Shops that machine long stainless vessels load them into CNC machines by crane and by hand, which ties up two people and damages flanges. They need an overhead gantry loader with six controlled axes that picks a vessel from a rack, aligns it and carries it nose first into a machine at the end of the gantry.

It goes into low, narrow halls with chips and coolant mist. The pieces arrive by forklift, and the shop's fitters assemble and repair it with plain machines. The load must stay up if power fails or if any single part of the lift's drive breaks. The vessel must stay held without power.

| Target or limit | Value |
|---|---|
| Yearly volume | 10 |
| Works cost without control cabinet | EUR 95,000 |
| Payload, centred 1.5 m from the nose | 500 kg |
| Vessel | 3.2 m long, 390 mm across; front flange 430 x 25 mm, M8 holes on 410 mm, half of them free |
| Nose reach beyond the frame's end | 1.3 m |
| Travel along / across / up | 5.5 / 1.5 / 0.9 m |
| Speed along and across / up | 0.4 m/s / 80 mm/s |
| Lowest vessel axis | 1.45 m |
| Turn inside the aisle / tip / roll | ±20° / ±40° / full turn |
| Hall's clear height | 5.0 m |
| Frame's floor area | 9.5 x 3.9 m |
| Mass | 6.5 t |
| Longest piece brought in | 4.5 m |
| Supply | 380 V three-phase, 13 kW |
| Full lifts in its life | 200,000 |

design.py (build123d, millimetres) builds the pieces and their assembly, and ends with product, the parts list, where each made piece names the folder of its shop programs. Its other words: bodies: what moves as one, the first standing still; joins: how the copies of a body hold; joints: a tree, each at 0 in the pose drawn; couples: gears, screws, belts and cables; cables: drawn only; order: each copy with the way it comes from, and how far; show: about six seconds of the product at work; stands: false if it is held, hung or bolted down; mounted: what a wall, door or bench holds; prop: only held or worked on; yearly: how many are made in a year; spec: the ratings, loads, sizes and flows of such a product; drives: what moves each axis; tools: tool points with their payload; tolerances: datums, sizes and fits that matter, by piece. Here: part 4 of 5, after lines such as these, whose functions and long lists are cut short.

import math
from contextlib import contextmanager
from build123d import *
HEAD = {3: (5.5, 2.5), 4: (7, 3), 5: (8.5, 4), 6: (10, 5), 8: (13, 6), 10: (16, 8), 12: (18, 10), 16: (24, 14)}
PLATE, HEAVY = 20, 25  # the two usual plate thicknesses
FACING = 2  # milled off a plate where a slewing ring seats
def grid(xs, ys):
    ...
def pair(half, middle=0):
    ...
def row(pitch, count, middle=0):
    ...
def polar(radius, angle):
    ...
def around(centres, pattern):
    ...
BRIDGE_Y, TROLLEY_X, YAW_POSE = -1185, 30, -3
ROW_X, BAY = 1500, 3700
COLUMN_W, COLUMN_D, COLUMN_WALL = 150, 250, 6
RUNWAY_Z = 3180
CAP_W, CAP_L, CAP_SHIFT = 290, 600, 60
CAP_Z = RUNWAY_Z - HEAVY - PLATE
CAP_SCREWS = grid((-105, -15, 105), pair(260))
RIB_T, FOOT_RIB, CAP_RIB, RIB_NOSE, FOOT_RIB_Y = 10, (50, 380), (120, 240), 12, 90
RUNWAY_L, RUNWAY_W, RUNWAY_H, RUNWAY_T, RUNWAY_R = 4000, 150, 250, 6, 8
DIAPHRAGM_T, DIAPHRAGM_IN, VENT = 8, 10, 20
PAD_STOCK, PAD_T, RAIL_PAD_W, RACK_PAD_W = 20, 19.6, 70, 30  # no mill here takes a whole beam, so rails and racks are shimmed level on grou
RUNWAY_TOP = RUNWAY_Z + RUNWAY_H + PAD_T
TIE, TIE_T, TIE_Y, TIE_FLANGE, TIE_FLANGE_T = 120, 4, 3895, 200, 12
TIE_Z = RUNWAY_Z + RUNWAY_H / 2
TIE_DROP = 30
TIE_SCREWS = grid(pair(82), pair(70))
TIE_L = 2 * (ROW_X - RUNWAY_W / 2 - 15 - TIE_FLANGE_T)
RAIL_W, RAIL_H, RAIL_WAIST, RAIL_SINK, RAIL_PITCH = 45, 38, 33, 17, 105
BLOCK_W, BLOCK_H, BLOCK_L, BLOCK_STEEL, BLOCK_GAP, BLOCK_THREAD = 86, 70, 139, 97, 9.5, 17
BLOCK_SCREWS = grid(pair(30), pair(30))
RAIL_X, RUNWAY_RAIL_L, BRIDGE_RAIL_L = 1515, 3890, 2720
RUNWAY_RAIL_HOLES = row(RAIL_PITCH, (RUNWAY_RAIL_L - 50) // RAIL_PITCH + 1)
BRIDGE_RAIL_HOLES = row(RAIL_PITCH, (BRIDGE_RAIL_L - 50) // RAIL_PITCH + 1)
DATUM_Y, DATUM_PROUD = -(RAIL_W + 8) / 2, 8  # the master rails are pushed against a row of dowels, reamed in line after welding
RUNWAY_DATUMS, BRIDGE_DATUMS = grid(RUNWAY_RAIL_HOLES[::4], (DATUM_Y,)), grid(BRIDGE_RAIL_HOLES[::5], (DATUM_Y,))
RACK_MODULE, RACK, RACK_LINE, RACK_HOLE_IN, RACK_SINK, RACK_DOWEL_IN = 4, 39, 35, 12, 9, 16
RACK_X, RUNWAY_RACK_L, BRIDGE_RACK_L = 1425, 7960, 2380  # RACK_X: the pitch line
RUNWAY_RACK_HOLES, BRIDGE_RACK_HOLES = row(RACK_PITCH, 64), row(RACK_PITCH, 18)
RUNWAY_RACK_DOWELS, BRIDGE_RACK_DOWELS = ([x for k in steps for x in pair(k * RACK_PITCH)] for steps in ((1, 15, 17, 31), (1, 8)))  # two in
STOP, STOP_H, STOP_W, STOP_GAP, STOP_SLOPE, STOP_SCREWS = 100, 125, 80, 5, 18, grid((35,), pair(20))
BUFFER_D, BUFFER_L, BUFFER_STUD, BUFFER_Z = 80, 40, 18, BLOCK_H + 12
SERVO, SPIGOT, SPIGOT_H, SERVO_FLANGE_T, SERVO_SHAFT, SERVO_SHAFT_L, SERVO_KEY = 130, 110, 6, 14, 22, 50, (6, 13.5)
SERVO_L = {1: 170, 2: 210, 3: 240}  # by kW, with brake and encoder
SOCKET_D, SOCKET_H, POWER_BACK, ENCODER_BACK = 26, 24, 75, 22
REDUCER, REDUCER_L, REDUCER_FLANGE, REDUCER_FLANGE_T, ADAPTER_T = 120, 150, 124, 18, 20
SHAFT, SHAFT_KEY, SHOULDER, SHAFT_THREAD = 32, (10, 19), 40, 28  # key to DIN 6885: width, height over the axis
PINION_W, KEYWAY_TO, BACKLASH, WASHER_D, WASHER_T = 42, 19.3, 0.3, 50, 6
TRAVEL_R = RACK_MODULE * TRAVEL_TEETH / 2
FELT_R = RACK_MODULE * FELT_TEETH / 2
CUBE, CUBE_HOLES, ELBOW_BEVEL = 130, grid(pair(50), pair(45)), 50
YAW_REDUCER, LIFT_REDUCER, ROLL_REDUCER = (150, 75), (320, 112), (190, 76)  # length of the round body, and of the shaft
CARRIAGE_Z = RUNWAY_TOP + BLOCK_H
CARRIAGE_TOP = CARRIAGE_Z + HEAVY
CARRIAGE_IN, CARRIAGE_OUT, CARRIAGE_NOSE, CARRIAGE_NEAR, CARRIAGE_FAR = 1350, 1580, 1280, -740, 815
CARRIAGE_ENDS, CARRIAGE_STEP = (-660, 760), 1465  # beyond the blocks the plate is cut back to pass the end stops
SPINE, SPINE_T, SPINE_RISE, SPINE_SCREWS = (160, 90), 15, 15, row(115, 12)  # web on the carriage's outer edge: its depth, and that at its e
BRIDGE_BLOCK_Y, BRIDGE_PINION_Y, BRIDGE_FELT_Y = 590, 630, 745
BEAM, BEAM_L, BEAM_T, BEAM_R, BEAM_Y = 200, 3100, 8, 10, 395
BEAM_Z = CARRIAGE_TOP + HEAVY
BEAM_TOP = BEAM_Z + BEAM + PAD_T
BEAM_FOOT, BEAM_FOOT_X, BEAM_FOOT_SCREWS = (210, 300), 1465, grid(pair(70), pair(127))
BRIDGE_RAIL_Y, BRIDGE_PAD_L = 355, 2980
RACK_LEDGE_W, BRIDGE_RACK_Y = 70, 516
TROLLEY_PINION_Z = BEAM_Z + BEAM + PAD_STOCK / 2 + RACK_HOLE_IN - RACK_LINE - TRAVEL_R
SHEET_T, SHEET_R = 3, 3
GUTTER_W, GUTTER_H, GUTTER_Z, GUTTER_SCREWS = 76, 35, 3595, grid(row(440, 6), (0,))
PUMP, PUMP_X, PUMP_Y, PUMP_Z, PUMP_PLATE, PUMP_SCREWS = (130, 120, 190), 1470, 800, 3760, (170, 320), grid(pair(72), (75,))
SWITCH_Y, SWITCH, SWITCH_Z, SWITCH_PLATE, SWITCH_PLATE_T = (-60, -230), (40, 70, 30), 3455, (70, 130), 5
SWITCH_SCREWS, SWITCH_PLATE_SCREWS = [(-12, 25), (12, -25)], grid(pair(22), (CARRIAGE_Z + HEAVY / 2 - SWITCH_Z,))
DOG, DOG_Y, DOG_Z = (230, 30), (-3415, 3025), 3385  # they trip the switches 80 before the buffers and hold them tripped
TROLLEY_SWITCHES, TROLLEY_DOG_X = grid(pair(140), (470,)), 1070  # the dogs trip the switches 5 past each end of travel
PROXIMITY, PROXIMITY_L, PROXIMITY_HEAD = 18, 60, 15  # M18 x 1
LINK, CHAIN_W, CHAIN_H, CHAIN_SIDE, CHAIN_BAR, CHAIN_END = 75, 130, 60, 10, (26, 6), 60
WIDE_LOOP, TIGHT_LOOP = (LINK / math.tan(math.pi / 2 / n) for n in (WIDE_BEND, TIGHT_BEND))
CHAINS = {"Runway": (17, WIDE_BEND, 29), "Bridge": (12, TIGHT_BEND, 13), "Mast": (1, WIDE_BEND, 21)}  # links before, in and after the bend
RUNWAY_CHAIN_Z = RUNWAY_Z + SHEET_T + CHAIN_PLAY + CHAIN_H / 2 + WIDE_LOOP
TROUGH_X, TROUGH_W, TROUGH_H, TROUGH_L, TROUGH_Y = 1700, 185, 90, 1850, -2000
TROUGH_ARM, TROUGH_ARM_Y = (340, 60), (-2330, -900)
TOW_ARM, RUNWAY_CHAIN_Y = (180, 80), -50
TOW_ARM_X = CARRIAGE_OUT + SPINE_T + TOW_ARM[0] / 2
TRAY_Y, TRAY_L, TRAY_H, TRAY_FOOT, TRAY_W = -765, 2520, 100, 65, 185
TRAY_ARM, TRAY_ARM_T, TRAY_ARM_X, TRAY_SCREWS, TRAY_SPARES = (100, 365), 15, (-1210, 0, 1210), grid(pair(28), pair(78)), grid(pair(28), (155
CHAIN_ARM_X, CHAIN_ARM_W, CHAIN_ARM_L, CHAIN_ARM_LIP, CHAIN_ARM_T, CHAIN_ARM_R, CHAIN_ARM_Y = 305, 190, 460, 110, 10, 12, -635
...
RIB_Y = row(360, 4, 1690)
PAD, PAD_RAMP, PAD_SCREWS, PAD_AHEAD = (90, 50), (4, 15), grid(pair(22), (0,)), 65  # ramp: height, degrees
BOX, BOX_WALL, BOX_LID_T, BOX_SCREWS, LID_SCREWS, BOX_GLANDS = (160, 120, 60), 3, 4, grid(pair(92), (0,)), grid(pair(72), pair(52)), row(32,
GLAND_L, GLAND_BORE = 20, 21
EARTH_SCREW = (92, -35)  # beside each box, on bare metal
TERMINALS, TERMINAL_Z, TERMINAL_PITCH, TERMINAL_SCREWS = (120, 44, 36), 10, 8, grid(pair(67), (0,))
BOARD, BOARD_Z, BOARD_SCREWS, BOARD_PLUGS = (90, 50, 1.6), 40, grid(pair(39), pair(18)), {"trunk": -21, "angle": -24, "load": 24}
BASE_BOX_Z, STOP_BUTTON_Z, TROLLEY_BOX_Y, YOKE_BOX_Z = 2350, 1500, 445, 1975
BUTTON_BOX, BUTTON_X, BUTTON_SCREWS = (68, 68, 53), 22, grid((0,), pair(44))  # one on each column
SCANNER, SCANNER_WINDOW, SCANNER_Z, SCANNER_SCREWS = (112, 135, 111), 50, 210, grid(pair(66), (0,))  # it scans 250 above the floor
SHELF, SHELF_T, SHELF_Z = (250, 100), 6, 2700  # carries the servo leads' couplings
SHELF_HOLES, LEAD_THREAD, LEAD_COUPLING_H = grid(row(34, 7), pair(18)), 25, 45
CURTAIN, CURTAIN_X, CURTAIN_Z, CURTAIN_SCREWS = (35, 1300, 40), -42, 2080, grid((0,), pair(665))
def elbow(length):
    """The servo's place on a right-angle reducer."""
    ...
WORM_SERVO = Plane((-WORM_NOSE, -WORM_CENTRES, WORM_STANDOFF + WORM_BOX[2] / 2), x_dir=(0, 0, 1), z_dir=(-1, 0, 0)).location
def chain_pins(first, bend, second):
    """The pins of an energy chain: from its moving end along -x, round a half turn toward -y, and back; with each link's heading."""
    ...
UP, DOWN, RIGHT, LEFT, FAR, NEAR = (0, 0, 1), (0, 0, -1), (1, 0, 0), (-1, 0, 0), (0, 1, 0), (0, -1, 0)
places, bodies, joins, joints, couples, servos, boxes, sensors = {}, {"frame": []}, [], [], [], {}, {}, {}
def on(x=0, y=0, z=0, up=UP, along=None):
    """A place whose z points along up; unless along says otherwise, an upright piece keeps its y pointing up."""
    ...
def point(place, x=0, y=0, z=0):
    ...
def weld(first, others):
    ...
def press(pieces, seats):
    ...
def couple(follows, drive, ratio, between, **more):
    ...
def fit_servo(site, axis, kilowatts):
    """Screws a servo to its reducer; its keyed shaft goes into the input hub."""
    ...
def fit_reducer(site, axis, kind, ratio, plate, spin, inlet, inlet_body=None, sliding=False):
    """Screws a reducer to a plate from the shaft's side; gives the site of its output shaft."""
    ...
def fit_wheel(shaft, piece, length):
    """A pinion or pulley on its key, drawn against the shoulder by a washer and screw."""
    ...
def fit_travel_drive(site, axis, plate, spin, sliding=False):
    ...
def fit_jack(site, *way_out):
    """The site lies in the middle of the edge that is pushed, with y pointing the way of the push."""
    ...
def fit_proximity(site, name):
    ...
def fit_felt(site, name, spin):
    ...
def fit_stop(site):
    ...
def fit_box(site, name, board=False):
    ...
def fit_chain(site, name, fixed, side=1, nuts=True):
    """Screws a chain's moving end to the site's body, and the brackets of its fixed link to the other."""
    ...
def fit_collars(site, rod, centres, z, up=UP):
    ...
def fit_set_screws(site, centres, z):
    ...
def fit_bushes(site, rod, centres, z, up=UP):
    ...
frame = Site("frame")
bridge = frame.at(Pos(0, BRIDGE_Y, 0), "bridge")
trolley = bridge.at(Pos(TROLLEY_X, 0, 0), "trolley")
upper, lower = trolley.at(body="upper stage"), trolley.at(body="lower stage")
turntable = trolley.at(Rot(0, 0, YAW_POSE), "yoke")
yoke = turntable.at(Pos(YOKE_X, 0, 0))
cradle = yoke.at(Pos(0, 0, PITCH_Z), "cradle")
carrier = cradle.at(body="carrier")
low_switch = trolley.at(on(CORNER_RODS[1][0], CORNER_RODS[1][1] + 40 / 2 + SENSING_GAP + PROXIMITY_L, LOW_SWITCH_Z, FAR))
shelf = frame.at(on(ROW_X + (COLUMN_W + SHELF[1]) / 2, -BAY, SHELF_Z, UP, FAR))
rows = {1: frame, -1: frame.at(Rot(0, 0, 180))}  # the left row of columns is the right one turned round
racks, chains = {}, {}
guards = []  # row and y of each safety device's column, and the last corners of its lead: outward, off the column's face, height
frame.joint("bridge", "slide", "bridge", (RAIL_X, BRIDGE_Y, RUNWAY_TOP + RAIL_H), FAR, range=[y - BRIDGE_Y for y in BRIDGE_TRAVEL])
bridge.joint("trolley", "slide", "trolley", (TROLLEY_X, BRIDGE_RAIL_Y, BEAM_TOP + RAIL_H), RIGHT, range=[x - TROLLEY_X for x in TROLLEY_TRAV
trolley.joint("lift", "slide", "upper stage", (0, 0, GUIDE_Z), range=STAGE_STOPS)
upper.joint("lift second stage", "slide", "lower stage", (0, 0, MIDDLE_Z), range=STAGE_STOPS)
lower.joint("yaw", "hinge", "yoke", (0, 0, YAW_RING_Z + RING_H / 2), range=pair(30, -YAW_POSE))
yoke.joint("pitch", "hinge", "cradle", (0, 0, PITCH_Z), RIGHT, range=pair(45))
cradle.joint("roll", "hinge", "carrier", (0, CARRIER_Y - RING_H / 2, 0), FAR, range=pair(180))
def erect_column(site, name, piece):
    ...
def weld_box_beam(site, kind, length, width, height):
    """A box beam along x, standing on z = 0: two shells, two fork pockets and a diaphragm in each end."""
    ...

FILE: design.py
def erect_runway(side):
    site = rows[side]
    with site.group(f"runway {side}"):
        shells, rail_pads, rack_pads = {}, {}, {}
        for end in (-1, 1):
            with site.group(f"runway half {side} {end}", (0, end, 0)):
                middle = end * RUNWAY_L / 2
                shells[end] = outer, inner = weld_box_beam(site.at(on(ROW_X, middle, RUNWAY_Z, UP, FAR)), "Runway", RUNWAY_L, RUNWAY_W, RUNWAY_H)
                rail_pads[end], = site.put("Runway rail pad", on(RAIL_X, middle, RUNWAY_Z + RUNWAY_H, UP, (0, end, 0)), welded=shells[end])
                rack_pads[end], = site.put("Runway rack pad", on(RACK_X + RACK_LINE - RACK_HOLE_IN, middle, RUNWAY_Z + RUNWAY_H, UP, (0, end, 0)), welded=[inner])
                site.put("Tie pad", on(ROW_X - RUNWAY_W / 2, end * TIE_Y, TIE_Z, LEFT), way=LEFT, welded=[inner])
                site.put("Runway seat", Pos(ROW_X + CAP_SHIFT, end * BAY, RUNWAY_Z - HEAVY), way=DOWN, welded=shells[end])
                if side > 0:
                    site.put("Switch dog", on(ROW_X - RUNWAY_W / 2, DOG_Y[end > 0], DOG_Z, UP, FAR), way=LEFT, welded=[inner])
        for near, far in zip(shells[-1], shells[1]):
            weld([near], [far])
        site.put("Runway seat", Pos(ROW_X + CAP_SHIFT, 0, RUNWAY_Z - HEAVY), way=DOWN, welded=shells[-1] + shells[1])
        if side > 0:
            spots = [Pos(TROUGH_X + TROUGH_W / 2 + 10 - TROUGH_ARM[0] / 2, y, RUNWAY_Z - DIAPHRAGM_T) for y in TROUGH_ARM_Y]
            arms = site.put("Trough arm", *spots, way=DOWN, welded=shells[-1][:1])
            last = []
            for y, arm in zip(pair(TROUGH_L / 2, TROUGH_Y), arms):
                last = site.put("Trough", on(TROUGH_X, y, RUNWAY_Z, UP, FAR), welded=[arm] + last)
    site.screws(16, 35, around(grid((ROW_X + CAP_SHIFT,), row(BAY, 3)), CAP_SCREWS), CAP_Z, DOWN)
    for end in (-1, 1):
        rail = site.at(on(RAIL_X, end * RUNWAY_RAIL_L / 2, RUNWAY_TOP, UP, FAR))
        if side > 0:  # the left rails are set parallel to the right ones by the bridge itself
            rail.dowels(8, 24, RUNWAY_DATUMS, DATUM_PROUD - 24, rail_pads[end])
        rail.put("Runway rail")
        rail.screws(12, 35, grid(RUNWAY_RAIL_HOLES, (0,)), RAIL_H - RAIL_SINK)
    rack = site.at(on(RACK_X, 0, RUNWAY_TOP, UP, FAR))
    racks[side] = rack.put("Runway rack")[0]
    rack.screws(8, 45, grid(RUNWAY_RACK_HOLES, (RACK_HOLE_IN - RACK_LINE,)), RACK - RACK_SINK)
    for end, pad in rack_pads.items():
        rack.dowels(8, 40, [(x, RACK_HOLE_IN - RACK_LINE) for x in RUNWAY_RACK_DOWELS if x * end > 0], -RACK_DOWEL_IN, pad)
    for y in pair(BRIDGE_BLOCK_Y)[::-1]:
        bridge.put("Guide block", on(side * RAIL_X, y, RUNWAY_TOP, UP, FAR), way=NEAR, travel=RUNWAY_L + BRIDGE_Y + y + BLOCK_L)
    for end in (-1, 1):
        fit_stop(site.at(on(RAIL_X, end * (RUNWAY_RAIL_L + STOP_GAP), RUNWAY_TOP, UP, (0, end, 0))))


def erect_frame():
    for side, site in rows.items():
        for y in row(BAY, 3):
            piece = "Column" if y > 0 else "Supply column" if y < 0 and side > 0 else "Curtain column"
            erect_column(site.at(Pos(ROW_X, side * y, 0)), f"column {side} {y:.0f}", piece)
        erect_runway(side)
    for y in pair(TIE_Y):
        ends = [frame.at(on(-way[0] * (TIE_L / 2 + TIE_FLANGE_T), y, TIE_Z, way)) for way in (LEFT, RIGHT)]
        with frame.group(f"cross tie {y}", (0, math.copysign(1, y), 0)):
            tie = frame.put("Cross tie", on(-TIE_L / 2, y, TIE_Z - TIE_DROP, RIGHT))
            for end in ends:
                end.put("Tie flange", way=DOWN, welded=tie)
        for end in ends:
            end.screws(12, 25, TIE_SCREWS, TIE_FLANGE_T)


def erect_carriage(side):
    with bridge.group(f"end carriage {side}"):
        plate = bridge.put("End carriage", Pos(0, 0, CARRIAGE_Z) if side > 0 else on(0, 0, CARRIAGE_TOP, DOWN, LEFT))
        if side > 0:
            bridge.put("Pump plate", on(PUMP_X, PUMP_Y - RIB_T, CARRIAGE_TOP, FAR), welded=plate)
        for way, end in zip((NEAR, FAR), CARRIAGE_ENDS):
            bridge.put("Striker", on(side * RAIL_X, end, RUNWAY_TOP + BUFFER_Z, way), way=way, welded=plate)
        edge = bridge.at(on(side * CARRIAGE_OUT, 0, CARRIAGE_Z + HEAVY / 2, (side, 0, 0)))
        with edge.group(f"carriage web {side}"):
            spine = edge.put("Carriage web")
            if side > 0:
                bridge.put("Tow arm", Pos(TOW_ARM_X, 0, RUNWAY_CHAIN_Z + CHAIN_H / 2), way=RIGHT, welded=spine)
        edge.screws(10, 35, grid(SPINE_SCREWS, (0,)), SPINE_T)
        toward = 90 - 90 * side  # where the rack lies; a tooth points there at y = 0
        drive = bridge.at(Pos(side * (RACK_X - TRAVEL_R), BRIDGE_PINION_Y, CARRIAGE_TOP))
        name = "bridge right" if side > 0 else "bridge left"
        rate = -side * math.degrees(1 / TRAVEL_R)
        wheel = fit_travel_drive(drive.at(Rot(0, 0, -90 * side)), name, HEAVY, toward + 90 * side + rate * (BRIDGE_Y + BRIDGE_PINION_Y), sliding=True)
        fit_jack(drive.at(Rot(0, 0, -90 * side) * Pos(0, -REDUCER_FLANGE / 2, 0)))
        couple(f"{name} shaft", "bridge", rate, [wheel, racks[side]])
        rate = side * math.degrees(1 / FELT_R)
        felt = fit_felt(bridge.at(on(side * (RACK_X - FELT_R), BRIDGE_FELT_Y, CARRIAGE_Z, DOWN)), f"{name} felt", toward + rate * (BRIDGE_Y + BRIDGE_FELT_Y))
        couple(f"{name} felt", "bridge", rate, [felt, racks[side]])
    bridge.screws(10, 40, around(grid((side * RAIL_X,), pair(BRIDGE_BLOCK_Y)), BLOCK_SCREWS), CARRIAGE_TOP)


def erect_beam(side):
    with bridge.group(f"bridge beam {side}", travel=500):
        shells = weld_box_beam(bridge.at(Pos(0, side * BEAM_Y, BEAM_Z)), "Beam", BEAM_L, BEAM, BEAM)
        inner, outer = shells[::side]
        bridge.put("Beam foot", *[Pos(x, side * BEAM_Y, CARRIAGE_TOP) for x in pair(BEAM_FOOT_X)], way=DOWN, welded=shells)
        pad, = bridge.put("Bridge rail pad", Pos(0, side * BRIDGE_RAIL_Y, BEAM_Z + BEAM), welded=[inner])
        if side > 0:
            ledge = bridge.put("Rack ledge", Pos(0, BRIDGE_RACK_Y - RACK_LEDGE_W / 2, BEAM_Z + BEAM), welded=[outer])
            bridge.put("Switch dog", *[on(x, TROLLEY_SWITCHES[0][1] - RIB_T / 2, BEAM_Z + BEAM + PAD_STOCK, FAR) for x in pair(TROLLEY_DOG_X)], welded=ledge)
            bridge.put("Gutter", Pos(0, BEAM_Y + (BEAM + GUTTER_W) / 2, GUTTER_Z), way=FAR, welded=[outer])
        else:
            bridge.put("Tray arm", *[Pos(x, TRAY_Y, TRAY_Z - TRAY_ARM_T) for x in TRAY_ARM_X], way=NEAR, welded=[outer])
    bridge.screws(16, 45, around(grid(pair(BEAM_FOOT_X), (side * BEAM_Y,)), BEAM_FOOT_SCREWS), BEAM_Z)
    rail = bridge.at(Pos(0, side * BRIDGE_RAIL_Y, BEAM_TOP))
    if side > 0:
        rail.dowels(8, 24, BRIDGE_DATUMS, DATUM_PROUD - 24, pad)
    rail.put("Bridge rail")
    rail.screws(12, 35, grid(BRIDGE_RAIL_HOLES, (0,)), RAIL_H - RAIL_SINK)
    for end in (LEFT, RIGHT):
        trolley.put("Guide block", Pos(end[0] * TROLLEY_BLOCK_X, side * BRIDGE_RAIL_Y, BEAM_TOP), way=end, travel=BEAM_L / 2)
        fit_stop(rail.at(on(end[0] * (BRIDGE_RAIL_L / 2 + STOP_GAP), 0, 0, UP, end)))


def erect_bridge():
    for side in (1, -1):
        erect_carriage(side)
    for side in (1, -1):
        erect_beam(side)
    rack = bridge.at(on(0, BRIDGE_RACK_Y, TROLLEY_PINION_Z + TRAVEL_R, FAR, RIGHT))
    racks["bridge"] = rack.put("Bridge rack", travel=45)[0]
    rack.screws(8, 45, grid(BRIDGE_RACK_HOLES, (RACK_HOLE_IN - RACK_LINE,)), RACK - RACK_SINK)
    rack.dowels(8, 40, grid(BRIDGE_RACK_DOWELS, (RACK_HOLE_IN - RACK_LINE,)), -RACK_DOWEL_IN, "Rack ledge-1")
    bridge.screws(5, 8, around([(0, BEAM_Y + (BEAM + GUTTER_W) / 2)], GUTTER_SCREWS), GUTTER_Z, DOWN)
    tray = bridge.at(Pos(0, TRAY_Y, TRAY_Z))
    tray.put("Tray angle", *[Rot(0, 0, angle) * Pos(0, (TRAY_W - TRAY_FOOT) / 2, 0) for angle in (0, 180)])
    tray.screws(6, 16, around(grid(TRAY_ARM_X, (0,)), TRAY_SCREWS), SHEET_T)
    pump = bridge.at(on(PUMP_X, PUMP_Y, PUMP_Z, FAR))
    pump.put("Grease pump")
    pump.screws(6, 16, PUMP_SCREWS, 6)
    for y in SWITCH_Y:
        switch = bridge.at(on(CARRIAGE_IN, y, SWITCH_Z, RIGHT))
        with switch.group(f"limit switch {y}", DOWN, 100):
            switch.put("Switch plate", Pos(0, 0, -SWITCH_PLATE_T))
            switch.put("Limit switch")
            switch.screws(4, 35, SWITCH_SCREWS, SWITCH[2])
        switch.screws(6, 16, SWITCH_PLATE_SCREWS, -SWITCH_PLATE_T, DOWN)


def erect_trolley():
    middle, level = (DECK_LEFT + DECK_RIGHT) / 2, DECK_Z - WEB_H / 2
    apron = trolley.at(on(0, FAR_SHOE_OUT, TROLLEY_PINION_Z, FAR))
    with trolley.group("trolley frame", FAR, 50):
        deck = trolley.put("Deck", Pos(0, 0, DECK_Z))
        sides = trolley.put("Side web", *[on(middle, -way[1] * (DECK_W / 2 - WEB_IN), level, way) for way in (FAR, NEAR)], way=DOWN, welded=deck)
        trolley.put("Cross web", *[on(x + 25 * way[0], 0, DECK_Z - CROSS_WEB_H / 2, way) for x, way in ((DECK_LEFT, RIGHT), (DECK_RIGHT, LEFT))], way=DOWN, welded=deck + sides)
        near = trolley.put("Near shoe", Pos(0, 0, SHOE_Z), way=DOWN, welded=sides[:1])
        far = trolley.put("Far shoe", Pos(0, 0, SHOE_Z), way=DOWN, welded=sides[1:])
        for y, plate in zip(pair(BRIDGE_RAIL_Y), (near, far)):
            for way in (LEFT, RIGHT):
                trolley.put("Striker", on(way[0] * SHOE_L / 2, y, BEAM_TOP + BUFFER_Z, way), way=way, welded=plate)
        low_switch.put("Switch stand", Pos(0, 0, -RIB_T), way=FAR, welded=deck)
        apron.put("Apron", welded=far)
        trolley.put("Chain hanger", on(HANGER_X, MAST_CHAIN_Y + HANGER_FACE / 2 - HANGER[0], SHOE_Z + HEAVY, RIGHT), welded=far)
        rate = math.degrees(1 / FELT_R)
        felt = fit_felt(trolley.at(on(TROLLEY_FELT_X, FAR_SHOE_OUT, TROLLEY_PINION_Z + TRAVEL_R - FELT_R, NEAR)), "trolley felt", 90 + rate * (TROLLEY_X + TROLLEY_FELT_X))
        couple("trolley felt", "trolley", rate, [felt, racks["bridge"]])
    trolley.by_way_of((0, 0, 400))
    trolley.put("Chain arm", on(CHAIN_ARM_X, CHAIN_ARM_Y, SHOE_Z, DOWN), way=NEAR)
    trolley.screws(8, 35, CHAIN_ARM_SCREWS, SHOE_Z + HEAVY)
    trolley.screws(10, 40, around(grid(pair(TROLLEY_BLOCK_X), pair(BRIDGE_RAIL_Y)), BLOCK_SCREWS), SHOE_Z + HEAVY)
    with apron.group("trolley drive"):
        apron.put("Adjusting plate", Pos(0, 0, APRON_T))
        rate = -math.degrees(1 / TRAVEL_R)
        wheel = fit_travel_drive(apron.at(Pos(0, 0, APRON_T + ADJUSTER_T)), "trolley", ADJUSTER_T, 90 + rate * TROLLEY_X)
        couple("trolley shaft", "trolley", rate, [wheel, racks["bridge"]])
    apron.washered_screws(30, ADJUSTER_SCREWS, APRON_T + ADJUSTER_T)
    fit_jack(apron.at(Pos(0, -ADJUSTER[1] / 2, APRON_T)))
    for name, (x, y) in zip(("trolley left", "trolley right"), TROLLEY_SWITCHES):
        fit_proximity(trolley.at(Pos(x, y, SHOE_Z + HEAVY)), name)


def erect_cylinder(inner, outer):
    """Sleeve, ram and both ball screws, built up through the middle plate."""
    with upper.group("sleeve", DOWN, 950):
        sleeve = upper.put("Sleeve", Pos(0, 0, SLEEVE_Z))
        press(upper.put("Ram bush", Pos(0, 0, SLEEVE_Z), way=DOWN), sleeve)
        upper.dowels(*SLEEVE_DOWEL, SLEEVE_DOWELS, SLEEVE_Z + SLEEVE_DOWEL[1] / 2, sleeve[0], DOWN)  # with retaining compound in the sleeve, as the holes below are open
    gland = upper.put("Ram gland", Pos(0, 0, SLEEVE_Z - GLAND_H), way=DOWN)
    press(upper.put("Ram wiper", on(0, 0, SLEEVE_Z - GLAND_H + WIPER_SEAT, DOWN), way=DOWN), gland)
    upper.screws(5, 30, RAM_GLAND_SCREWS, SLEEVE_Z - GLAND_H, DOWN)
    cap = RAM_TOP + RAM_PISTON_H
    with lower.group("ram", travel=SLEEVE_TOP - RAM_Z + 20):
        lower.put("Ram", Pos(0, 0, RAM_Z))
        lower_nut, = lower.put("Lower ball nut", Pos(0, 0, RAM_TOP - NUT_SOCKET))
        lower.put("Ram piston", Pos(0, 0, RAM_TOP))
        lower.put("Ram band", Pos(0, 0, cap - BAND_W))
        lower.put("Nut cap", Pos(0, 0, cap))
        lower.screws(8, 110, LOWER_NUT_SCREWS, cap + NUT_CAP_T)
    flange = lower.at(Pos(0, 0, RAM_Z - TUBE_FLANGE_T))
    flange.put("Ram flange", way=DOWN)
    flange.screws(10, 50, RAM_END_SCREWS, -RAM_SPIGOT_L, DOWN)
    flange.put("Grease nipple", on(RAM_FLANGE / 2, 0, TUBE_FLANGE_T / 2, RIGHT), way=RIGHT, travel=20)
    with trolley.group("barrel gland", travel=400):
        gland = trolley.put("Barrel gland", Pos(0, 0, BARREL_Z - GLAND_H))
        press(trolley.put("Sleeve wiper", on(0, 0, BARREL_Z - GLAND_H + WIPER_SEAT, DOWN), way=DOWN), gland)
    trolley.put("Sleeve bush", Pos(0, 0, BARREL_Z), travel=400)
    upper.put("Bearing cup", Pos(0, 0, CUP_Z))
    seat = Pos(0, 0, CUP_Z + CUP_FLOOR)
    upper.step([upper.copy("Cup bearing outer ring", seat), outer.copy("Cup bearing inner ring", seat)])
    hollow, = outer.put("Hollow ball screw", travel=CUP_TOP - OUTER_SCREW_Z + 20)
    press(["Cup bearing inner ring-1"], [hollow])
    upper.put("Cup spacer", seat * Pos(0, 0, CUP_BEARING[2]))
    upper.put("Sleeve band", Pos(0, 0, CUP_TOP))
    upper.put("Piston", Pos(0, 0, CUP_TOP))
    upper.screws(6, 60, CUP_SCREWS, CUP_TOP + PISTON_H)
    upper_nut, solid = upper.step([upper.copy("Upper ball nut", Pos(0, 0, CUP_TOP + WELL_FLOOR)), inner.copy("Ball screw")], travel=250)
    upper.screws(8, 30, UPPER_NUT_SCREWS, CUP_TOP + WELL_FLOOR + UPPER_NUT[3])
    couple("ball screw", "lift", -360 / SCREW_LEAD, [solid, upper_nut], unit=True)
    couple("hollow screw", "ball screw", 1, [hollow, solid], unit=True)  # by sliding keys inside the bought set
    couple("lift second stage", "hollow screw", -SCREW_LEAD / 360, [lower_nut, hollow], unit=True)

def erect_mast():
    """The cylinder is the mast's datum: the rods' collars are tightened last, with the stages run together."""
    top = DECK_TOP + HOUSING_FLANGE_T
    inner, outer = trolley.spindle("ball screw", top - TOP_BEARING[2] / 2), upper.spindle("hollow screw", CUP_Z + CUP_FLOOR + CUP_BEARING[2] / 2)
    middle, foot = MIDDLE_Z + PLATE, FOOT_PLATE_Z + PLATE
    fit_bushes(trolley, 40, CORNER_RODS, DECK_TOP)
    fit_collars(trolley, 25, TIE_RODS, DECK_Z, DOWN)
    with trolley.group("mast", DOWN, 900):
        plate = upper.put("Middle plate", Pos(0, 0, MIDDLE_Z))
        press(upper.put("Plain bush", *[Pos(x, y, MIDDLE_Z) for x, y in CORNER_RODS], way=DOWN), plate * 4)
        fit_bushes(upper, 30, INNER_RODS, MIDDLE_Z, DOWN)
        fit_collars(upper, 40, CORNER_RODS + CENTRE_RODS, middle)
        erect_cylinder(inner, outer)
        upper.put("Centre rod", *[Pos(x, y, middle) for x, y in CENTRE_RODS])
        upper.screws(10, 40, CENTRE_RODS, MIDDLE_Z, DOWN)
        fit_set_screws(upper, CENTRE_RODS, middle + SET_SCREW_Z)
        with lower.group("lower cage", travel=2150):
            lower.put("Lower crosshead", Pos(0, 0, LOWER_HEAD_Z))
            fit_bushes(lower, 40, CENTRE_RODS, LOWER_HEAD_Z + PLATE)
            fit_collars(lower, 30, INNER_RODS, LOWER_HEAD_Z, DOWN)
            inner_rods = lower.put("Inner rod", *[Pos(x, y, foot) for x, y in INNER_RODS], way=DOWN)
            lower.screws(10, 40, INNER_RODS, LOWER_HEAD_Z + PLATE)
            press(lower.put("Lower bottom stop", *[on(x, y, LOWER_HEAD_Z - COLLAR_H, DOWN) for x, y in INNER_RODS], way=DOWN, travel=700), inner_rods)
        press(lower.put("Lower top stop", *[Pos(x, y, foot + COLLAR_H) for x, y in INNER_RODS], way=DOWN), inner_rods)
        with lower.group("mast foot", DOWN, 800):
            sole = lower.put("Mast foot", Pos(0, 0, FOOT_PLATE_Z))
            press(lower.put("Grommet", Pos(CABLE_HOLE_X, 0, FOOT_PLATE_Z)), sole)
            fit_collars(lower, 30, INNER_RODS, foot)
            fit_collars(lower, 25, CORNER_RODS, foot)
            lower.put("Thin rod", *[Pos(x, y, foot) for x, y in CORNER_RODS])
            lower.screws(10, 35, CORNER_RODS, FOOT_PLATE_Z + ROD_SCREW_SINK[1], DOWN)
            seat = Pos(0, 0, YAW_RING_Z)
            _, racks["yaw"] = lower.step([lower.copy("Yaw inner ring", seat), turntable.copy("Yaw outer ring", seat)], DOWN)
            lower.screws(12, 40, YAW_INNER_SCREWS, foot)
        lower.screws(10, 40, INNER_RODS, FOOT_PLATE_Z, DOWN)
        lower.screws(10, 35, RAM_SCREWS, FOOT_PLATE_Z, DOWN)
        corner_rods = upper.put("Corner rod", *[Pos(x, y, middle) for x, y in CORNER_RODS], travel=250)
        fit_set_screws(upper, CORNER_RODS, middle + SET_SCREW_Z)
        with trolley.group("fixed cage", travel=1100):
            trolley.put("Guide frame", Pos(0, 0, GUIDE_Z))
            fit_bushes(trolley, 40, CORNER_RODS, GUIDE_Z, DOWN)
            fit_collars(trolley, 25, TIE_RODS, GUIDE_Z + PLATE)
            tie_rods = trolley.put("Tie rod", *[Pos(x, y, GUIDE_Z + PLATE) for x, y in TIE_RODS])
            trolley.screws(10, 40, TIE_RODS, GUIDE_Z, DOWN)
            press(trolley.put("Upper bottom stop", *[Pos(x, y, GUIDE_Z + PLATE + COLLAR_H) for x, y in TIE_RODS], travel=850), tie_rods)
        with upper.group("upper crosshead", travel=950):
            upper.put("Upper crosshead", Pos(0, 0, UPPER_HEAD_Z))
            fit_bushes(upper, 25, TIE_RODS, UPPER_HEAD_Z, DOWN)
            fit_collars(upper, 40, CENTRE_RODS, UPPER_HEAD_Z, DOWN)
        upper.screws(10, 40, CENTRE_RODS, UPPER_HEAD_Z + PLATE)
        fit_set_screws(upper, CENTRE_RODS, UPPER_HEAD_Z - SET_SCREW_Z)
        press(trolley.put("Upper top stop", *[on(x, y, DECK_Z - COLLAR_H, DOWN) for x, y in TIE_RODS], travel=250), tie_rods)
        with trolley.group("barrel", travel=1100):
            barrel = trolley.put("Barrel", on(0, 0, DECK_Z, DOWN))
            trolley.put("Barrel flange", Pos(0, 0, DECK_Z - BARREL_FLANGE_T), way=DOWN, travel=900)
        press(["Sleeve bush-1"], barrel)
        for x, y in BARREL_GLAND_SCREWS:
            trolley.screws(4, 20, [(x, y)], BARREL_Z - GLAND_H, DOWN)
            trolley.by_way_of((4 * x, 4 * y, 0))
    trolley.screws(10, 45, TIE_RODS, DECK_TOP)
    press(upper.put("Rod plug", *[Pos(x, y, middle + CORNER_ROD_L) for x, y in CORNER_RODS]), corner_rods)
    fit_proximity(low_switch, "lift low")
    fit_proximity(trolley.at(on(0, DECK_W / 2 - WEB_IN, TOP_SWITCH_Z, FAR)), "lift high")
    erect_lift_drive(inner)


def erect_lift_drive(inner):
    top = DECK_TOP + HOUSING_FLANGE_T
    trolley.put("Screw housing", Pos(0, 0, DECK_TOP), travel=250)
    trolley.screws(10, 60, BARREL_SCREWS, top)
    trolley.put("Grease nipple", on(-BARREL_FLANGE / 2, 0, DECK_TOP + HOUSING_FLANGE_T / 2, LEFT), way=LEFT, travel=20)
    seat = Pos(0, 0, top - TOP_BEARING[2])
    trolley.step([trolley.copy("Screw bearing outer ring", seat), inner.copy("Screw bearing inner ring", seat)], travel=250)
    inner.put("Lock nut M30", Pos(0, 0, top))
    for way in (NEAR, FAR):
        inner.put("Set screw M5x6", on(0, way[1] * (TOP_BEARING[0] / 2 + 6), top + LOCKING_Z, way), way=way, travel=15)
    trolley.put("Housing cap", Pos(0, 0, top))
    trolley.screws(6, 16, HOUSING_CAP_SCREWS, top + CAP_T)
    inner.put("Screw key", Pos(0, 0, PULLEY_Z), way=RIGHT, travel=15)
    drive = trolley.at(on(LIFT_DRIVE_X, 0, DECK_Z - ADJUSTER_T, DOWN))
    inlet = elbow(LIFT_REDUCER[0]) * Rot(0, 0, 180)
    with drive.group("lift drive", travel=CROSS_WEB_H + 130):
        drive.put("Adjusting plate", Pos(0, 0, -ADJUSTER_T) * Rot(0, 0, 90))
        driving = fit_wheel(fit_reducer(drive, "lift", "Lift", LIFT_RATIO, ADJUSTER_T, 0, inlet), "Drive pulley", LIFT_REDUCER[1])
        fit_servo(drive.at(inlet), "lift", 3)
    trolley.by_way_of((400, 0, 0))
    trolley.washered_screws(30, LIFT_ADJUSTER_SCREWS, DECK_Z - ADJUSTER_T, DOWN, [(0, 0, -CROSS_WEB_H), (400, 0, 0)])
    fit_jack(trolley.at(on(LIFT_DRIVE_X - ADJUSTER[1] / 2, 0, DECK_Z, DOWN, FAR)), (0, 0, 500), (0, 400, 0))
    stand = trolley.at(Pos(PILLAR_X, 0, DECK_TOP))
    stand.dowels(8, 24, PILLAR_DOWELS, -12, "Deck-1")
    pillar, = stand.put("Brake pillar")
    belt, = trolley.put("Belt", Pos(LIFT_DRIVE_X / 2, 0, PULLEY_Z + PINION_W / 2))
    driven, = inner.put("Screw pulley", Pos(0, 0, PULLEY_Z))
    couples.append({"follows": "lift shaft", "drive": "ball screw", "between": [driving, driven], "belt": belt})
    with trolley.group("screw brake"):
        trolley.put("Brake plate", Pos(0, 0, BRAKE_Z - BRAKE_PLATE_T))
        trolley.step([trolley.copy("Safety brake", Pos(0, 0, BRAKE_Z)), inner.copy("Brake rotor", Pos(0, 0, BRAKE_Z))])
        trolley.screws(8, 25, BRAKE_SCREWS, BRAKE_Z - BRAKE_PLATE_T, DOWN)
    stand.screws(10, 120, PILLAR_SCREWS, BRAKE_Z - DECK_TOP)
    stand.dowels(8, 24, PILLAR_DOWELS, PILLAR[2] - 12, pillar)  # reamed through plate and pillar once the brake is centred on the screw
    inner.put("End washer", Pos(0, 0, SCREW_TOP))
    inner.put("Screw M10x25", Pos(0, 0, SCREW_TOP + WASHER_T))
    trolley.put("Guard post", *[Pos(x, y, DECK_TOP) for x, y in GUARD_POSTS])
    trolley.put("Belt guard", on(GUARD_X, 0, GUARD_TOP, DOWN), travel=200)
    trolley.screws(8, 16, GUARD_POSTS, GUARD_TOP)


def erect_yoke():
    foot = FOOT_PLATE_Z + PLATE
    drive, inlet, rate = lower.at(Pos(0, YAW_PINION_Y, foot)), elbow(YAW_REDUCER[0]), -YAW_TEETH / YAW_PINION_TEETH
    shaft = fit_reducer(drive, "yaw", "Yaw", YAW_RATIO, PLATE, 270 + 180 / YAW_PINION_TEETH + rate * (YAW_POSE - 90), inlet)
    couple("yaw shaft", "yaw", rate, [fit_wheel(shaft, "Yaw pinion", YAW_REDUCER[1]), racks["yaw"]])
    fit_servo(drive.at(inlet), "yaw", 1)
    with lower.group("chain post", travel=100):
        base = lower.put("Post foot", Pos(POST_X + POST_FOOT_SHIFT, POST_FOOT_Y, foot))
        arm = lower.put("Post arm", on(POST_X, MAST_CHAIN_Y + POST / 2 + 10, foot + DIAPHRAGM_T + POST / 2, NEAR), welded=base)
        post = lower.put("Post", Pos(POST_X, MAST_CHAIN_Y, foot + DIAPHRAGM_T + POST), welded=arm)
        lower.put("Post cap", on(POST_X, MAST_CHAIN_Y + POST / 2 + 10, foot + DIAPHRAGM_T + POST / 2, FAR), way=FAR, welded=arm)
        lower.put("Post cap", Pos(POST_X, MAST_CHAIN_Y, foot + DIAPHRAGM_T + POST + POST_L), welded=post)
        plate = lower.put("Post plate", on(POST_X + POST / 2, MAST_CHAIN_Y, MAST_CHAIN_Z, RIGHT), way=RIGHT, welded=post)
        for side, up in ((-1, UP), (1, DOWN)):
            spot = on(POST_X + POST / 2, MAST_CHAIN_Y + side * POST / 2, MAST_CHAIN_Z - POST_GUSSET_DROP + side * RIB_T / 2, up, LEFT)
            lower.put("Post gusset", spot, way=(0, side, 0), welded=post + plate)
    lower.screws(8, 25, POST_SCREWS, foot + DIAPHRAGM_T)
    with turntable.group("turntable", DOWN):
        table = turntable.put("Turntable", Pos(0, 0, TURNTABLE_Z))
        risers = turntable.put("Riser", *[Pos(0, y, YOKE_TOP + HEAVY) for y in pair(RISER_Y)], way=DOWN, welded=table)
        turntable.put("Saddle", Pos(0, 0, YOKE_TOP), way=DOWN, welded=risers)
    turntable.screws(12, 45, YAW_OUTER_SCREWS, TURNTABLE_Z, DOWN)
    with yoke.group("yoke", DOWN):
        top = yoke.put("Yoke top", Pos(0, 0, YOKE_TOP - HEAVY))
        legs = yoke.put("Drive leg", on(-YOKE_IN, 0, PITCH_Z, LEFT), way=LEFT, welded=top) + yoke.put("Idle leg", on(YOKE_IN, 0, PITCH_Z, RIGHT), way=RIGHT, welded=top)
        cheeks = [yoke.put("Yoke cheek", on(0, way[1] * (YOKE_D / 2 - CHEEK_T), YOKE_TOP, way), way=way, welded=top + legs)[0] for way in (NEAR, FAR)]
        yoke.put("Yoke belly", on(0, 0, YOKE_TOP - YOKE_BEAM + BELLY_T, DOWN, FAR), way=DOWN, travel=250, welded=cheeks)
    turntable.screws(16, 50, SADDLE_SCREWS, YOKE_TOP + HEAVY)


def erect_cradle():
    with cradle.group("cradle", DOWN, 600):
        plate, = cradle.put("Drive side plate", on(-CRADLE_W / 2, 0, 0, RIGHT))
        outside = cradle.at(on(-CRADLE_W / 2, 0, 0, LEFT))
        below, above = around([(-WORM_Y, 0)], WORM_DOWELS)
        outside.dowels(10, 30, HUB_DOWELS + [below], -15, plate)  # plate and hub disc were reamed together, and stay a pair
        press(outside.put("Diamond pin", Pos(*above), travel=50), [plate])  # with retaining compound; its lands lie square to the line to the gearbox's round dowel
        outside.put("Hub disc")
        for side in (-1, 1):
            inward = (-side, 0, 0)
            cradle.put("Corner block", *[on(side * CRADLE_IN, y + way * CORNER[1] / 2, z, UP, inward) for y, way, z in CORNERS], way=RIGHT)
            if side < 0:
                cradle.put("Band", *[on(0, y + PLATE, 0, NEAR) for y in BAND_Y], way=DOWN)
                cradle.put("Bulkhead", on(0, BULKHEAD_Y + PLATE, 0, NEAR), way=FAR)
            else:
                cradle.put("Idle side plate", on(CRADLE_IN, 0, 0, RIGHT), way=RIGHT)
            for y, way, z in CORNERS:
                cradle.put("Screw M10x90", *[on(side * (CRADLE_IN - CORNER[0]), y + way * CORNER[1] / 2 + u, z + v, inward) for u, v in CORNER_ACROSS], way=inward, travel=95)
                cradle.put("Screw M10x40", *[on(side * (CRADLE_IN - u), y - way * PLATE, z + v, (0, -way, 0)) for u, v in CORNER_ALONG], way=(0, -way, 0), travel=45)
    drive = yoke.at(on(-YOKE_W / 2, 0, PITCH_Z, LEFT))
    inlet = Pos(0, 0, CYCLO_NOSE)
    _, output, hub = drive.step([drive.copy("Pitch reducer"), drive.at(body="cradle").copy("Pitch reducer output"), drive.at(inlet, "pitch rotor").copy("Pitch reducer input")])
    drive.screws(12, 45, CYCLO_SCREWS, CYCLO_FLANGE_T)
    inside = cradle.at(on(-CRADLE_IN, 0, 0, RIGHT))
    inside.put("Hub washer")
    inside.screws(16, 70, HUB_SCREWS, HUB_WASHER[2])
    fit_servo(drive.at(inlet), "pitch", 2)
    couple("pitch rotor", "pitch", PITCH_RATIO, [hub, output], unit=True)
    pin, leg = cradle.at(on(up=RIGHT)), yoke.at(on(0, 0, PITCH_Z, RIGHT))
    face = YOKE_W / 2 + PILLOW_FLANGE_T
    pin.put("Trunnion", Pos(0, 0, CRADLE_IN), way=DOWN)
    pin.screws(12, 35, TRUNNION_SCREWS, CRADLE_IN - TRUNNION_FLANGE_T, DOWN)
    leg.put("Trunnion housing", Pos(0, 0, YOKE_W / 2))
    leg.step([leg.copy("Trunnion bearing outer ring", Pos(0, 0, TRUNNION_SEAT)), pin.copy("Trunnion bearing inner ring", Pos(0, 0, TRUNNION_SEAT))])
    pin.dowels(10, 30, TRUNNION_DOWELS, CRADLE_IN + 15, "Trunnion-1", DOWN)  # reamed through flange and plate once the trunnion runs true to the pitch axis
    end = TRUNNION_SEAT + TRUNNION_BEARING[2]
    washer, = pin.put("Trunnion washer", Pos(0, 0, end))
    pin.screws(6, 20, HOLDER_SCREWS, end + HOLDER_T)
    magnet, = pin.put("Sensor magnet", Pos(0, 0, end + HOLDER_H - MAGNET[1]))
    joins.append([magnet, washer, "glue"])
    leg.put("Trunnion cap", Pos(0, 0, face))
    leg.screws(10, 40, PILLOW_SCREWS, face + COVER_T)
    leg.put("Angle sensor", Pos(0, 0, face + COVER_H))


def erect_carrier():
    drive = cradle.at(on(ROLL_PINION_X, BULKHEAD_Y, 0, NEAR, LEFT))
    worm_box = cradle.at(on(-CRADLE_W / 2, WORM_Y, 0, LEFT))
    shaft = fit_reducer(drive, "roll", "Roll", BEVEL_RATIO, PLATE, 0, elbow(ROLL_REDUCER[0]) * Pos(0, 0, -ADAPTER_T) * Rot(0, 0, 90), "worm wheel")
    seat = on(0, BULKHEAD_Y + PLATE, 0, FAR)
    _, gear = cradle.step([cradle.copy("Roll outer ring", seat), carrier.copy("Roll inner ring", seat)], FAR)
    cradle.at(on(0, BULKHEAD_Y, 0, NEAR)).screws(12, 40, ROLL_OUTER_SCREWS)
    couple("roll shaft", "roll", -ROLL_TEETH / ROLL_PINION_TEETH, [fit_wheel(shaft, "Roll pinion", ROLL_REDUCER[1]), gear])
    coupling = worm_box.at(Pos(0, 0, CUBE / 2 + COUPLING_GAP - CRADLE_W / 2 - ROLL_PINION_X), "worm wheel")
    coupling.put("Jaw coupling")
    with worm_box.group("roll drive", travel=200):
        _, wheel, worm = worm_box.step([worm_box.copy("Worm gearbox"), worm_box.spindle("worm wheel", 60).copy("Worm wheel"), worm_box.at(WORM_SERVO, "roll rotor").copy("Worm")])
        fit_servo(worm_box.at(WORM_SERVO), "roll", 1)
    worm_box.screws(12, 40, WORM_SCREWS, -PLATE, DOWN)
    coupling.put("Set screw M8x16", *[on(SHAFT_KEY[1] + 16, 0, start + COUPLING_HUB / 3, RIGHT) for start in (0, COUPLING[1] - COUPLING_HUB)], way=RIGHT, travel=60)
    couple("roll rotor", "worm wheel", WORM_RATIO, [worm, wheel], unit=True)
    rear = cradle.at(on(0, CRADLE_REAR, 0, NEAR))
    rear.put("Rear plate")
    rear.screws(8, 20, around([(ROLL_PINION_X, 0)], REAR_PLATE_SCREWS), REAR_PLATE_T)
    rear.put("Target plate", Pos(0, 0, REAR_PLATE_T))
    rear.screws(8, 30, TARGET_SCREWS, REAR_PLATE_T + TARGET_T)
    rear.put("Load sensor", Pos(*LOAD_SENSOR_AT, REAR_PLATE_T))
    sides = [carrier.at(Rot(0, -angle, 0)) for angle in SPAR_ANGLES]  # x points from the axis to a spar
    base = carrier.at(on(0, CARRIER_Y - FACING, 0, FAR))
    with carrier.group("carrier", FAR, CRADLE_FRONT - CARRIER_Y + 50):
        last = base.put("Base ring")
        for piece, hoop, (start, end) in zip(("Rear spar", "Middle spar", "Front spar"), ("Running ring", "Running ring", "End rib"), SPAR_ENDS):
            spars = carrier.step([side.copy(piece, on(SPAR_R, start, 0, FAR, RIGHT)) for side in sides], FAR)
            weld(spars, last)
            last = carrier.put(hoop, on(0, end + RUNNER_T, 0, NEAR), way=FAR, welded=spars)
        for k in (1, 2):
            sides[k].put("Carrier rib", *[on(0, y, 0, NEAR) for y in RIB_Y], way=(1, 0, 1), welded=spars[k - 1:k + 1])
        for y in RUNNER_Y:
            liner = carrier.at(on(0, y + RUNNER_T / 2, 0, FAR, RIGHT))
            liner.put("Ring liner", way=LEFT, travel=RUNNER_D)
            liner.screws(5, 20, LINER_SCREWS, LINER[2])
            carrier.by_way_of((-RUNNER_D, 0, 0))
        for side, angle in zip(sides, SPAR_ANGLES):
            advance = LOADING_PLAY * (angle < 0)  # the lower pads carry the vessel; the others are drawn backed off, as for loading
            for y in RIB_Y:
                pad = side.at(on(SPAR_R - SPAR_H / 2 - advance, y + PAD_AHEAD, 0, LEFT, FAR))
                with pad.group(f"pad {angle} {y:.0f}", travel=30):
                    block = pad.put("Pad")
                    press(pad.put("Thrust disc", way=DOWN, travel=20), block)
                pad.put("Set screw M10x35", on(0, 0, -35, DOWN), way=DOWN, travel=40)
                pad.screws(6, 45, PAD_SCREWS, -SPAR_H - advance, DOWN)
    base.screws(12, 35, ROLL_INNER_SCREWS, BASE_RING_T)
    for number, (side, y, z) in enumerate(((side, y, z) for side in (-1, 1) for y in STEM_Y for z in pair(ROLLER_Z)), 1):
        holder = cradle.at(on(side * CRADLE_W / 2, y, z, (side, 0, 0), NEAR))
        with holder.group(f"roller holder {number}", travel=110):
            flange = holder.put("Oval flange")
            holder.put("Roller stem", Pos(0, 0, STEM_PROUD - STEM_L), welded=flange)
        holder.screws(10, 30, OVAL_SCREWS, OVAL_T)
        roller = cradle.at(on(side * ROLLER_X, y - STEM_FLAT, z, NEAR))
        _, tyre = roller.step([roller.copy("Roller stud"), roller.spindle(f"roller {number}", ROLLER_W / 2).copy("Roller")], travel=50)
        cradle.by_way_of((0, 0, math.copysign(300, z)))
        roller.put("Roller nut", on(0, 0, -2 * STEM_FLAT, DOWN), way=DOWN, travel=20)
        cradle.by_way_of((0, 0, math.copysign(300, z)))
        couples.append({"follows": f"roller {number}", "drive": "roll", "between": [tyre, f"Running ring-{STEM_Y.index(y) + 1}"], "friction": True})
    cradle.put("Strap", *[Pos(0, y, CRADLE_HIGH) for y in STRAP_Y])
    cradle.screws(8, 30, around(grid((0,), STRAP_Y), STRAP_SCREWS), CRADLE_HIGH + STRAP_T)


def erect_electrics():
    fit_box(frame.at(on(ROW_X + COLUMN_W / 2, -BAY, BASE_BOX_Z, RIGHT, UP)), "base")
    shelf.put("Lead coupling", *[Pos(x, y, SHELF_T) for x, y in SHELF_HOLES], travel=30)
    fit_box(bridge.at(on(BEAM_FOOT_X, 0, CARRIAGE_TOP, UP, NEAR)), "bridge")
    fit_box(trolley.at(on(0, TROLLEY_BOX_Y, SHOE_Z + HEAVY, UP, NEAR)), "trolley")
    fit_box(yoke.at(on(-YOKE_W / 2, 0, YOKE_BOX_Z, LEFT)), "yoke", board=True)
    for side, y in grid(rows, row(BAY, 3)):
        way = NEAR if y < 0 else FAR  # the end columns' buttons face out of the cell
        face = y + way[1] * COLUMN_D / 2
        button = frame.at(on(side * (ROW_X + BUTTON_X), face, STOP_BUTTON_Z, way))
        button.put("Emergency stop")
        button.screws(5, 12, BUTTON_SCREWS, 4)
        guards.append((side, y, [(BUTTON_X, 25, STOP_BUTTON_Z + BUTTON_BOX[1] / 2)]))
        if y <= 0:
            curtain = frame.at(on(side * (ROW_X + CURTAIN_X), face, CURTAIN_Z, way))
            curtain.put("Light curtain")
            curtain.screws(6, 16, CURTAIN_SCREWS, 6)
            guards.append((side, y, [(CURTAIN_X, 20, CURTAIN_Z + CURTAIN[1] / 2)]))
        if side * y > 0:
            scanner = frame.at(on(side * (ROW_X - COLUMN_W / 2), y, SCANNER_Z, (-side, 0, 0)))
            scanner.put("Safety scanner")
            scanner.screws(6, 16, SCANNER_SCREWS, 6)
            corner, plug, middle = 8 - COLUMN_W / 2, -COLUMN_W / 2 - 12, SCANNER[0] / 2 - 12 - COLUMN_D / 2
            guards.append((side, y, [(corner, 8, 800), (plug, 8, 700), (plug, middle, 520), (plug, middle, SCANNER_Z + SCANNER[1] / 2 - SCANNER_WINDOW)]))
    fit_chain(bridge.at(on(TROUGH_X, RUNWAY_CHAIN_Y, RUNWAY_CHAIN_Z, RIGHT)), "Runway", frame)
    fit_chain(trolley.at(on(CHAIN_ARM_X, TRAY_Y, SHOE_Z + CHAIN_H / 2, NEAR)), "Bridge", bridge, -1)
    fit_chain(lower.at(on(MAST_CHAIN_X, MAST_CHAIN_Y, MAST_CHAIN_Z, NEAR, UP)), "Mast", trolley, nuts=False)


def load_vessel():
    carrier.put("Vessel", on(up=FAR, along=RIGHT), way=FAR, travel=VESSEL_FACE - VESSEL_REAR + 150)
    clamp = carrier.at(on(0, VESSEL_FACE + VESSEL_FLANGE_T, 0, FAR, RIGHT))
    clamp.put("Clamp")
    clamp.put("Clamp screw", *[Pos(x, y, CLAMP_T) for x, y in CLAMP_SCREWS], travel=50)


erect_frame()
erect_bridge()
erect_trolley()
erect_mast()
erect_yoke()
erect_cradle()
erect_carrier()
erect_electrics()
load_vessel()


# ======== Cables

LEADS = ((10, 1, "#c8642a rubber", POWER_BACK), (7, -1, "#2f7d46 rubber", ENCODER_BACK))  # of each servo: diameter, layer in the bundle, sheath, socket
LANES = {"bridge left": -3, "yaw": -2, "pitch": -1, "trunk": 0, "roll": 1, "trolley": 2, "lift": 3, "bridge right": 4}
LANE_PITCH, TRUNK = 11, 10  # the trunk carries only 24 V and the safety circuits
SPIRAL_R, SPIRAL_CORE, SPIRAL_Z = 150, 60, YAW_RING_Z + 24
CREST_Z = MAST_CHAIN_Z + 150  # with the mast raised, the leads from its chain stay under the far beam and the trolley's drive
FOOT_RUN_Z = FOOT_PLATE_Z + PLATE + 30  # and they pass between the mast foot and the middle plate
PITCH_LOOP_Z = PITCH_Z - 290  # the leads to the cradle hang in a loop
SENSOR_LEAD, EARTH_LEAD, GREASE_HOSE = 5, 4, 6
cables = []


def via(site, *corners):
    return [(site.body, Vector(point(site.frame, *corner))) for corner in corners]


def lay(diameter, sheath, corners):
    """A cable through the corners, each rounded over eight diameters, or less where the runs beside it are short."""
    runs = [b - a for (_, a), (_, b) in zip(corners, corners[1:])]
    eases = [0] + [min(8 * diameter, before.length / 2, after.length / 2) for before, after in zip(runs, runs[1:])] + [0]
    through = []
    for k, ((body_a, a), (body_b, b)) in enumerate(zip(corners, corners[1:])):
        way = runs[k].normalized()
        start, end = a + way * eases[k], b - way * eases[k + 1]
        for body, spot in [(body_a, start), (body_b, end)][:2 if (end - start).length > 2 else 1]:
            through.append([body, [round(v, 1) for v in spot], [round(v, 4) for v in way]])
    cables.append({"d": diameter, "finish": sheath, "through": through})


def out_of(box, side, lane, reach=70, plug=None):
    """From the terminals of a junction box, or from a plug of its board, out through a gland."""
    level, face = BOX[2] / 2, side * TERMINALS[1] / 2
    start = [(BOARD_PLUGS[plug], face, BOARD_Z + 6), (lane, side * 48, level)] if plug else [(lane, face, level)]
    return via(boxes[box], *start, (lane, side * (BOX[1] / 2 + GLAND_L + reach), level))


def into(axis, back):
    site, kilowatts, _ = servos[axis]
    return via(site, *[(0, SERVO / 2 + SOCKET_H + out, SERVO_L[kilowatts] - back) for out in (90, 0)])

def through_chain(name, fixed):
    """From the chain's fixed end, round its bend, toward its moving end."""
    first, bend, _ = CHAINS[name]
    pins = via(chains[name], *[(x, y, 0) for x, y in chain_pins(*CHAINS[name])[0]])
    return [(fixed.body, pins[-1][1])] + pins[first - 1:first + bend + 1][::-1]


def through_yaw_ring():
    """Down through the mast foot, round a loose spiral inside the ring that winds and unwinds with the yaw, and out between the risers."""
    low = TURNTABLE_Z - RISER[2] / 2
    coil = [(*polar(SPIRAL_CORE + (SPIRAL_R - SPIRAL_CORE) * max(0, 1 - k / 9), 270 + 45 * k), SPIRAL_Z + (low - SPIRAL_Z) * min(1, max(0, (k - 8) / 3))) for k in range(13)]
    return via(lower, (CABLE_HOLE_X, 0, SPIRAL_Z), (*polar(SPIRAL_R, 225), SPIRAL_Z), *coil[:5]) + via(turntable, *coil[5:], (-120, 0, low), (-440, 0, low))


def bundle_legs():
    """The middle of the bundle: from the supply column to the bridge, to the trolley, across it, to the mast foot, and to the yoke."""
    side, high, bed = ROW_X + RUNWAY_W / 2 + 18, RUNWAY_Z + 150, RUNWAY_CHAIN_Z - WIDE_LOOP
    top, over, foot = SHOE_Z + CHAIN_H / 2, DECK_Z - 90, FOOT_PLATE_Z + 125
    rise, turn, beside, fall, flank = 450 - BAY, -200, DECK_RIGHT + 60, MAST_CHAIN_Y - 180, -290
    return [via(frame, (side, rise, 2950), (side, rise, high), (side, turn, high), (TROUGH_X, turn, high), (TROUGH_X, turn, bed))
            + through_chain("Runway", frame) + via(bridge, (TROUGH_X, 200, RUNWAY_CHAIN_Z)),
            via(bridge, (TROUGH_X, 200, top - TIGHT_LOOP), (TROUGH_X, TRAY_Y, top - TIGHT_LOOP))
            + through_chain("Bridge", bridge) + via(trolley, (beside, TRAY_Y, top), (beside, -620, top), (beside, -400, over)),
            via(trolley, (beside, MAST_CHAIN_Y, over)),
            via(trolley, (MAST_CHAIN_X + WIDE_LOOP, MAST_CHAIN_Y, over)) + through_chain("Mast", trolley) + via(lower, (MAST_CHAIN_X, MAST_CHAIN_Y, CREST_Z)),
            via(lower, (MAST_CHAIN_X, fall, CREST_Z), (MAST_CHAIN_X, fall, foot), (flank, fall, foot), (flank, 320, foot), (flank, 160, FOOT_RUN_Z), (flank, 0, FOOT_RUN_Z),
                (CABLE_HOLE_X, 0, FOOT_RUN_Z))
            + through_yaw_ring() + via(yoke, (-485, 170, YOKE_TOP), (-445, 170, 1800))]


def in_bundle(name, layer):
    """The corners of one lead, leg by leg: it keeps its place in the bundle round every bend."""
    legs = bundle_legs()
    corners = sum(legs, [])
    ways = [(b - a).normalized() for (_, a), (_, b) in zip(corners, corners[1:])]
    offset, own = Vector(layer / 2, LANES[name]) * LANE_PITCH, []
    for (body, corner), before, after in zip(corners, ways[:1] + ways, ways + ways[-1:]):
        shift = offset - before * (offset.dot(before + after) / before.dot(before + after))
        own.append((body, corner + shift))
        offset = shift - after * shift.dot(after)
    return [[own.pop(0) for _ in leg] for leg in legs]


def seen_from(site, corner):
    return point(site.frame.inverse(), *corner[1])


def wire_trunk():
    runway, beam, _, mast, head = in_bundle("trunk", 1)
    x, y, _ = seen_from(bridge, runway[-1])
    reach = x - BEAM_FOOT_X - BOX[1] / 2 - GLAND_L
    lay(TRUNK, "black rubber", out_of("base", -1, -48, 370) + runway + via(bridge, (x, y, CARRIAGE_TOP + BOX[2] / 2)) + out_of("bridge", 1, -48, reach)[::-1])
    x, _, z = seen_from(trolley, beam[-1])
    lay(TRUNK, "black rubber", out_of("bridge", 1, 48, reach) + beam[1:] + via(trolley, (x, 250, z)) + out_of("trolley", 1, 16, x - BOX[1] / 2 - GLAND_L)[::-1])
    lay(TRUNK, "black rubber", out_of("trolley", 1, -48, 90) + via(trolley, (170, TROLLEY_BOX_Y + 48, z)) + mast + head + out_of("yoke", -1, -16, 95, "trunk")[::-1])


def branch(axis, layer, socket):
    """A servo's lead along the bundle, and from there to the corner before its socket."""
    runway, beam, across, mast, head = in_bundle(axis, layer)
    aside = layer * LANE_PITCH / 2
    if axis.startswith("bridge"):
        x, y, _ = seen_from(bridge, runway[-1])
        if axis == "bridge right":
            z = seen_from(bridge, socket)[2]
            return runway + via(bridge, (x, y, z), (x, BRIDGE_PINION_Y, z))
        lane, z, end = BEAM_Y + 25 + aside, BEAM_Z + BEAM + 8, -BEAM_L / 2 - 90
        return runway + via(bridge, (x, y, z), (x, lane, z), (end, lane, z), (end, BRIDGE_PINION_Y - 60, z))
    if axis in ("trolley", "lift"):
        (x, _, z), (to_x, y, _) = seen_from(trolley, beam[-1]), seen_from(trolley, socket)
        return runway + beam + (via(trolley, (x, y, z), (to_x, y, z)) if axis == "trolley" else via(trolley, (x, y - 200, z), (to_x, y, z)))
    way = runway + beam + across + mast
    if axis == "yaw":
        return way
    if axis == "pitch":
        return way + head + via(yoke, (seen_from(yoke, socket)[0], 0, PITCH_Z + 260))
    return (way + head + via(yoke, (-440, -130 - aside, 1620), (-480, -150 - aside, 1480), (-480, -150 - aside, PITCH_LOOP_Z))
            + via(cradle, (-500, -290, aside - 260), (-500, -330, aside - 60), (-440, -560, 60 + aside)))


def wire_servos():
    """Each servo's two leads run unbroken from their couplings on the supply column to its sockets."""
    couplings = iter(SHELF_HOLES)
    for axis in sorted(servos, key=LANES.get):
        for d, layer, sheath, back in LEADS:
            x, y = next(couplings)
            start, end = via(shelf, *[(x, y, SHELF_T + LEAD_COUPLING_H + rise) for rise in (0, 70)]), into(axis, back)
            lay(d, sheath if axis in ("trolley", "lift", "yaw") else "black rubber", start + branch(axis, layer, end[0]) + end)


def wire_sensors():
    def lead(*corners):
        lay(SENSOR_LEAD, "black rubber", sum(corners, []))

    end = YOKE_W / 2 + PILLOW_FLANGE_T + COVER_H + 30
    lead(out_of("yoke", 1, -16, 40, "angle"), via(yoke, (-380, 140, YOKE_TOP), (420, 140, YOKE_TOP), (420, 0, PITCH_Z + 200), (end + 40, 0, PITCH_Z + 80), (end + 40, 0, PITCH_Z), (end, 0, PITCH_Z)))
    level, edge, deck = BRAKE_Z + BRAKE_H - 25, DECK_W / 2 + 40, SHOE_Z + HEAVY + BOX[2] / 2
    lead(out_of("trolley", -1, 12, 60), via(trolley, (-140, edge, DECK_Z), (-140, edge, level), (-140, 0, level), (-BRAKE_D / 2, 0, level)))
    plugs = {name: via(site, (0, 0, PROXIMITY_HEAD + 50), (0, 0, PROXIMITY_HEAD)) for name, site in sensors.items()}
    lead(out_of("trolley", -1, 45, 100), plugs["lift low"])
    lead(out_of("trolley", -1, 51, 40), via(trolley, (-120, *seen_from(trolley, plugs["lift high"][0])[1:])), plugs["lift high"])
    for side, name in ((-1, "trolley left"), (1, "trolley right")):
        lead(out_of("trolley", side, -16, 130), via(trolley, (side * 210, TROLLEY_BOX_Y + 16, deck + 45)), plugs[name])
    x, z = LOAD_SENSOR_AT
    lead(out_of("yoke", 1, 16, 40, "load"), via(yoke, (-435, -160, YOKE_TOP + 35), (-440, -160, 1620), (-480, -165, 1480), (-480, -165, PITCH_LOOP_Z)),
         via(cradle, (-515, -290, -260), (-515, -330, -60), (-320, -400, 100), (-320, -400, 275), (-250, -560, 275), (x, CRADLE_REAR - 80, 275), (x, CRADLE_REAR - 80, z), (x, CRADLE_REAR - REAR_PLATE_T - 30, z)))
    for lane, y in zip((16, 48), SWITCH_Y):
        lead(out_of("bridge", -1, lane, 60), via(bridge, (CARRIAGE_IN - 25, y - 80, SWITCH_Z), (CARRIAGE_IN + 15, y - 80, SWITCH_Z), (CARRIAGE_IN + 15, y - SWITCH[0] / 2, SWITCH_Z)))
    aside, level = CARRIAGE_NOSE - 30, CARRIAGE_TOP + 10
    lead(out_of("bridge", -1, 10, 45), via(bridge, (CARRIAGE_IN - 10, 200, level), (aside, 500, level), (aside, PUMP_Y + 50, level), (CARRIAGE_IN, PUMP_Y + 50, PUMP_Z + 65), (PUMP_X - 50, PUMP_Y + 50, PUMP_Z + 65)))


def wire_guards():
    """From the base box along the runways' outer faces, and down each column to its button, curtain and scanner."""
    outer, behind, under, beside = ROW_X + RUNWAY_W / 2 + 3, -RUNWAY_L - 40, CAP_Z - CAP_RIB[1] - 40, CAP_L / 2 + 40
    glands = {side: [x + u for x in BOX_GLANDS[::-1] for u in pair(3)] for side in (-1, 1)}
    for k, (side, y, corners) in enumerate(guards):
        out, level, ahead = -1 if y < 0 else 1, RUNWAY_Z + 40 + 6 * k, side > 0 and y >= 0
        box_side = -1 if ahead else 1
        way = [(outer, beside - BAY, under), (outer, beside - BAY, level)] if ahead else []
        if side < 0:
            way = [(outer, behind, level), (-outer, behind, level)]
        if y >= 0:
            way += [(side * outer, y + beside, level)]
        down = [(side * (ROW_X + x), y + out * (COLUMN_D / 2 + off), z) for x, off, z in corners]
        way += [(side * outer, y + out * beside, under), (*down[0][:2], under), *down]
        lay(SENSOR_LEAD, "black rubber", out_of("base", box_side, glands[box_side].pop(0), 260) + via(frame, *way))


def wire_earths():
    (x, y), level, out = EARTH_SCREW, BOX[2] / 2 + 7, -BOX[1] / 2 - GLAND_L - 30
    for box in boxes.values():
        lay(EARTH_LEAD, "#9fb52a rubber", via(box, (18, -TERMINALS[1] / 2, level - 2), (18, out, level), (x, out, level + 8), (x, y - 35, 3), (x, y - HEAD[6][0] / 2, 3)))
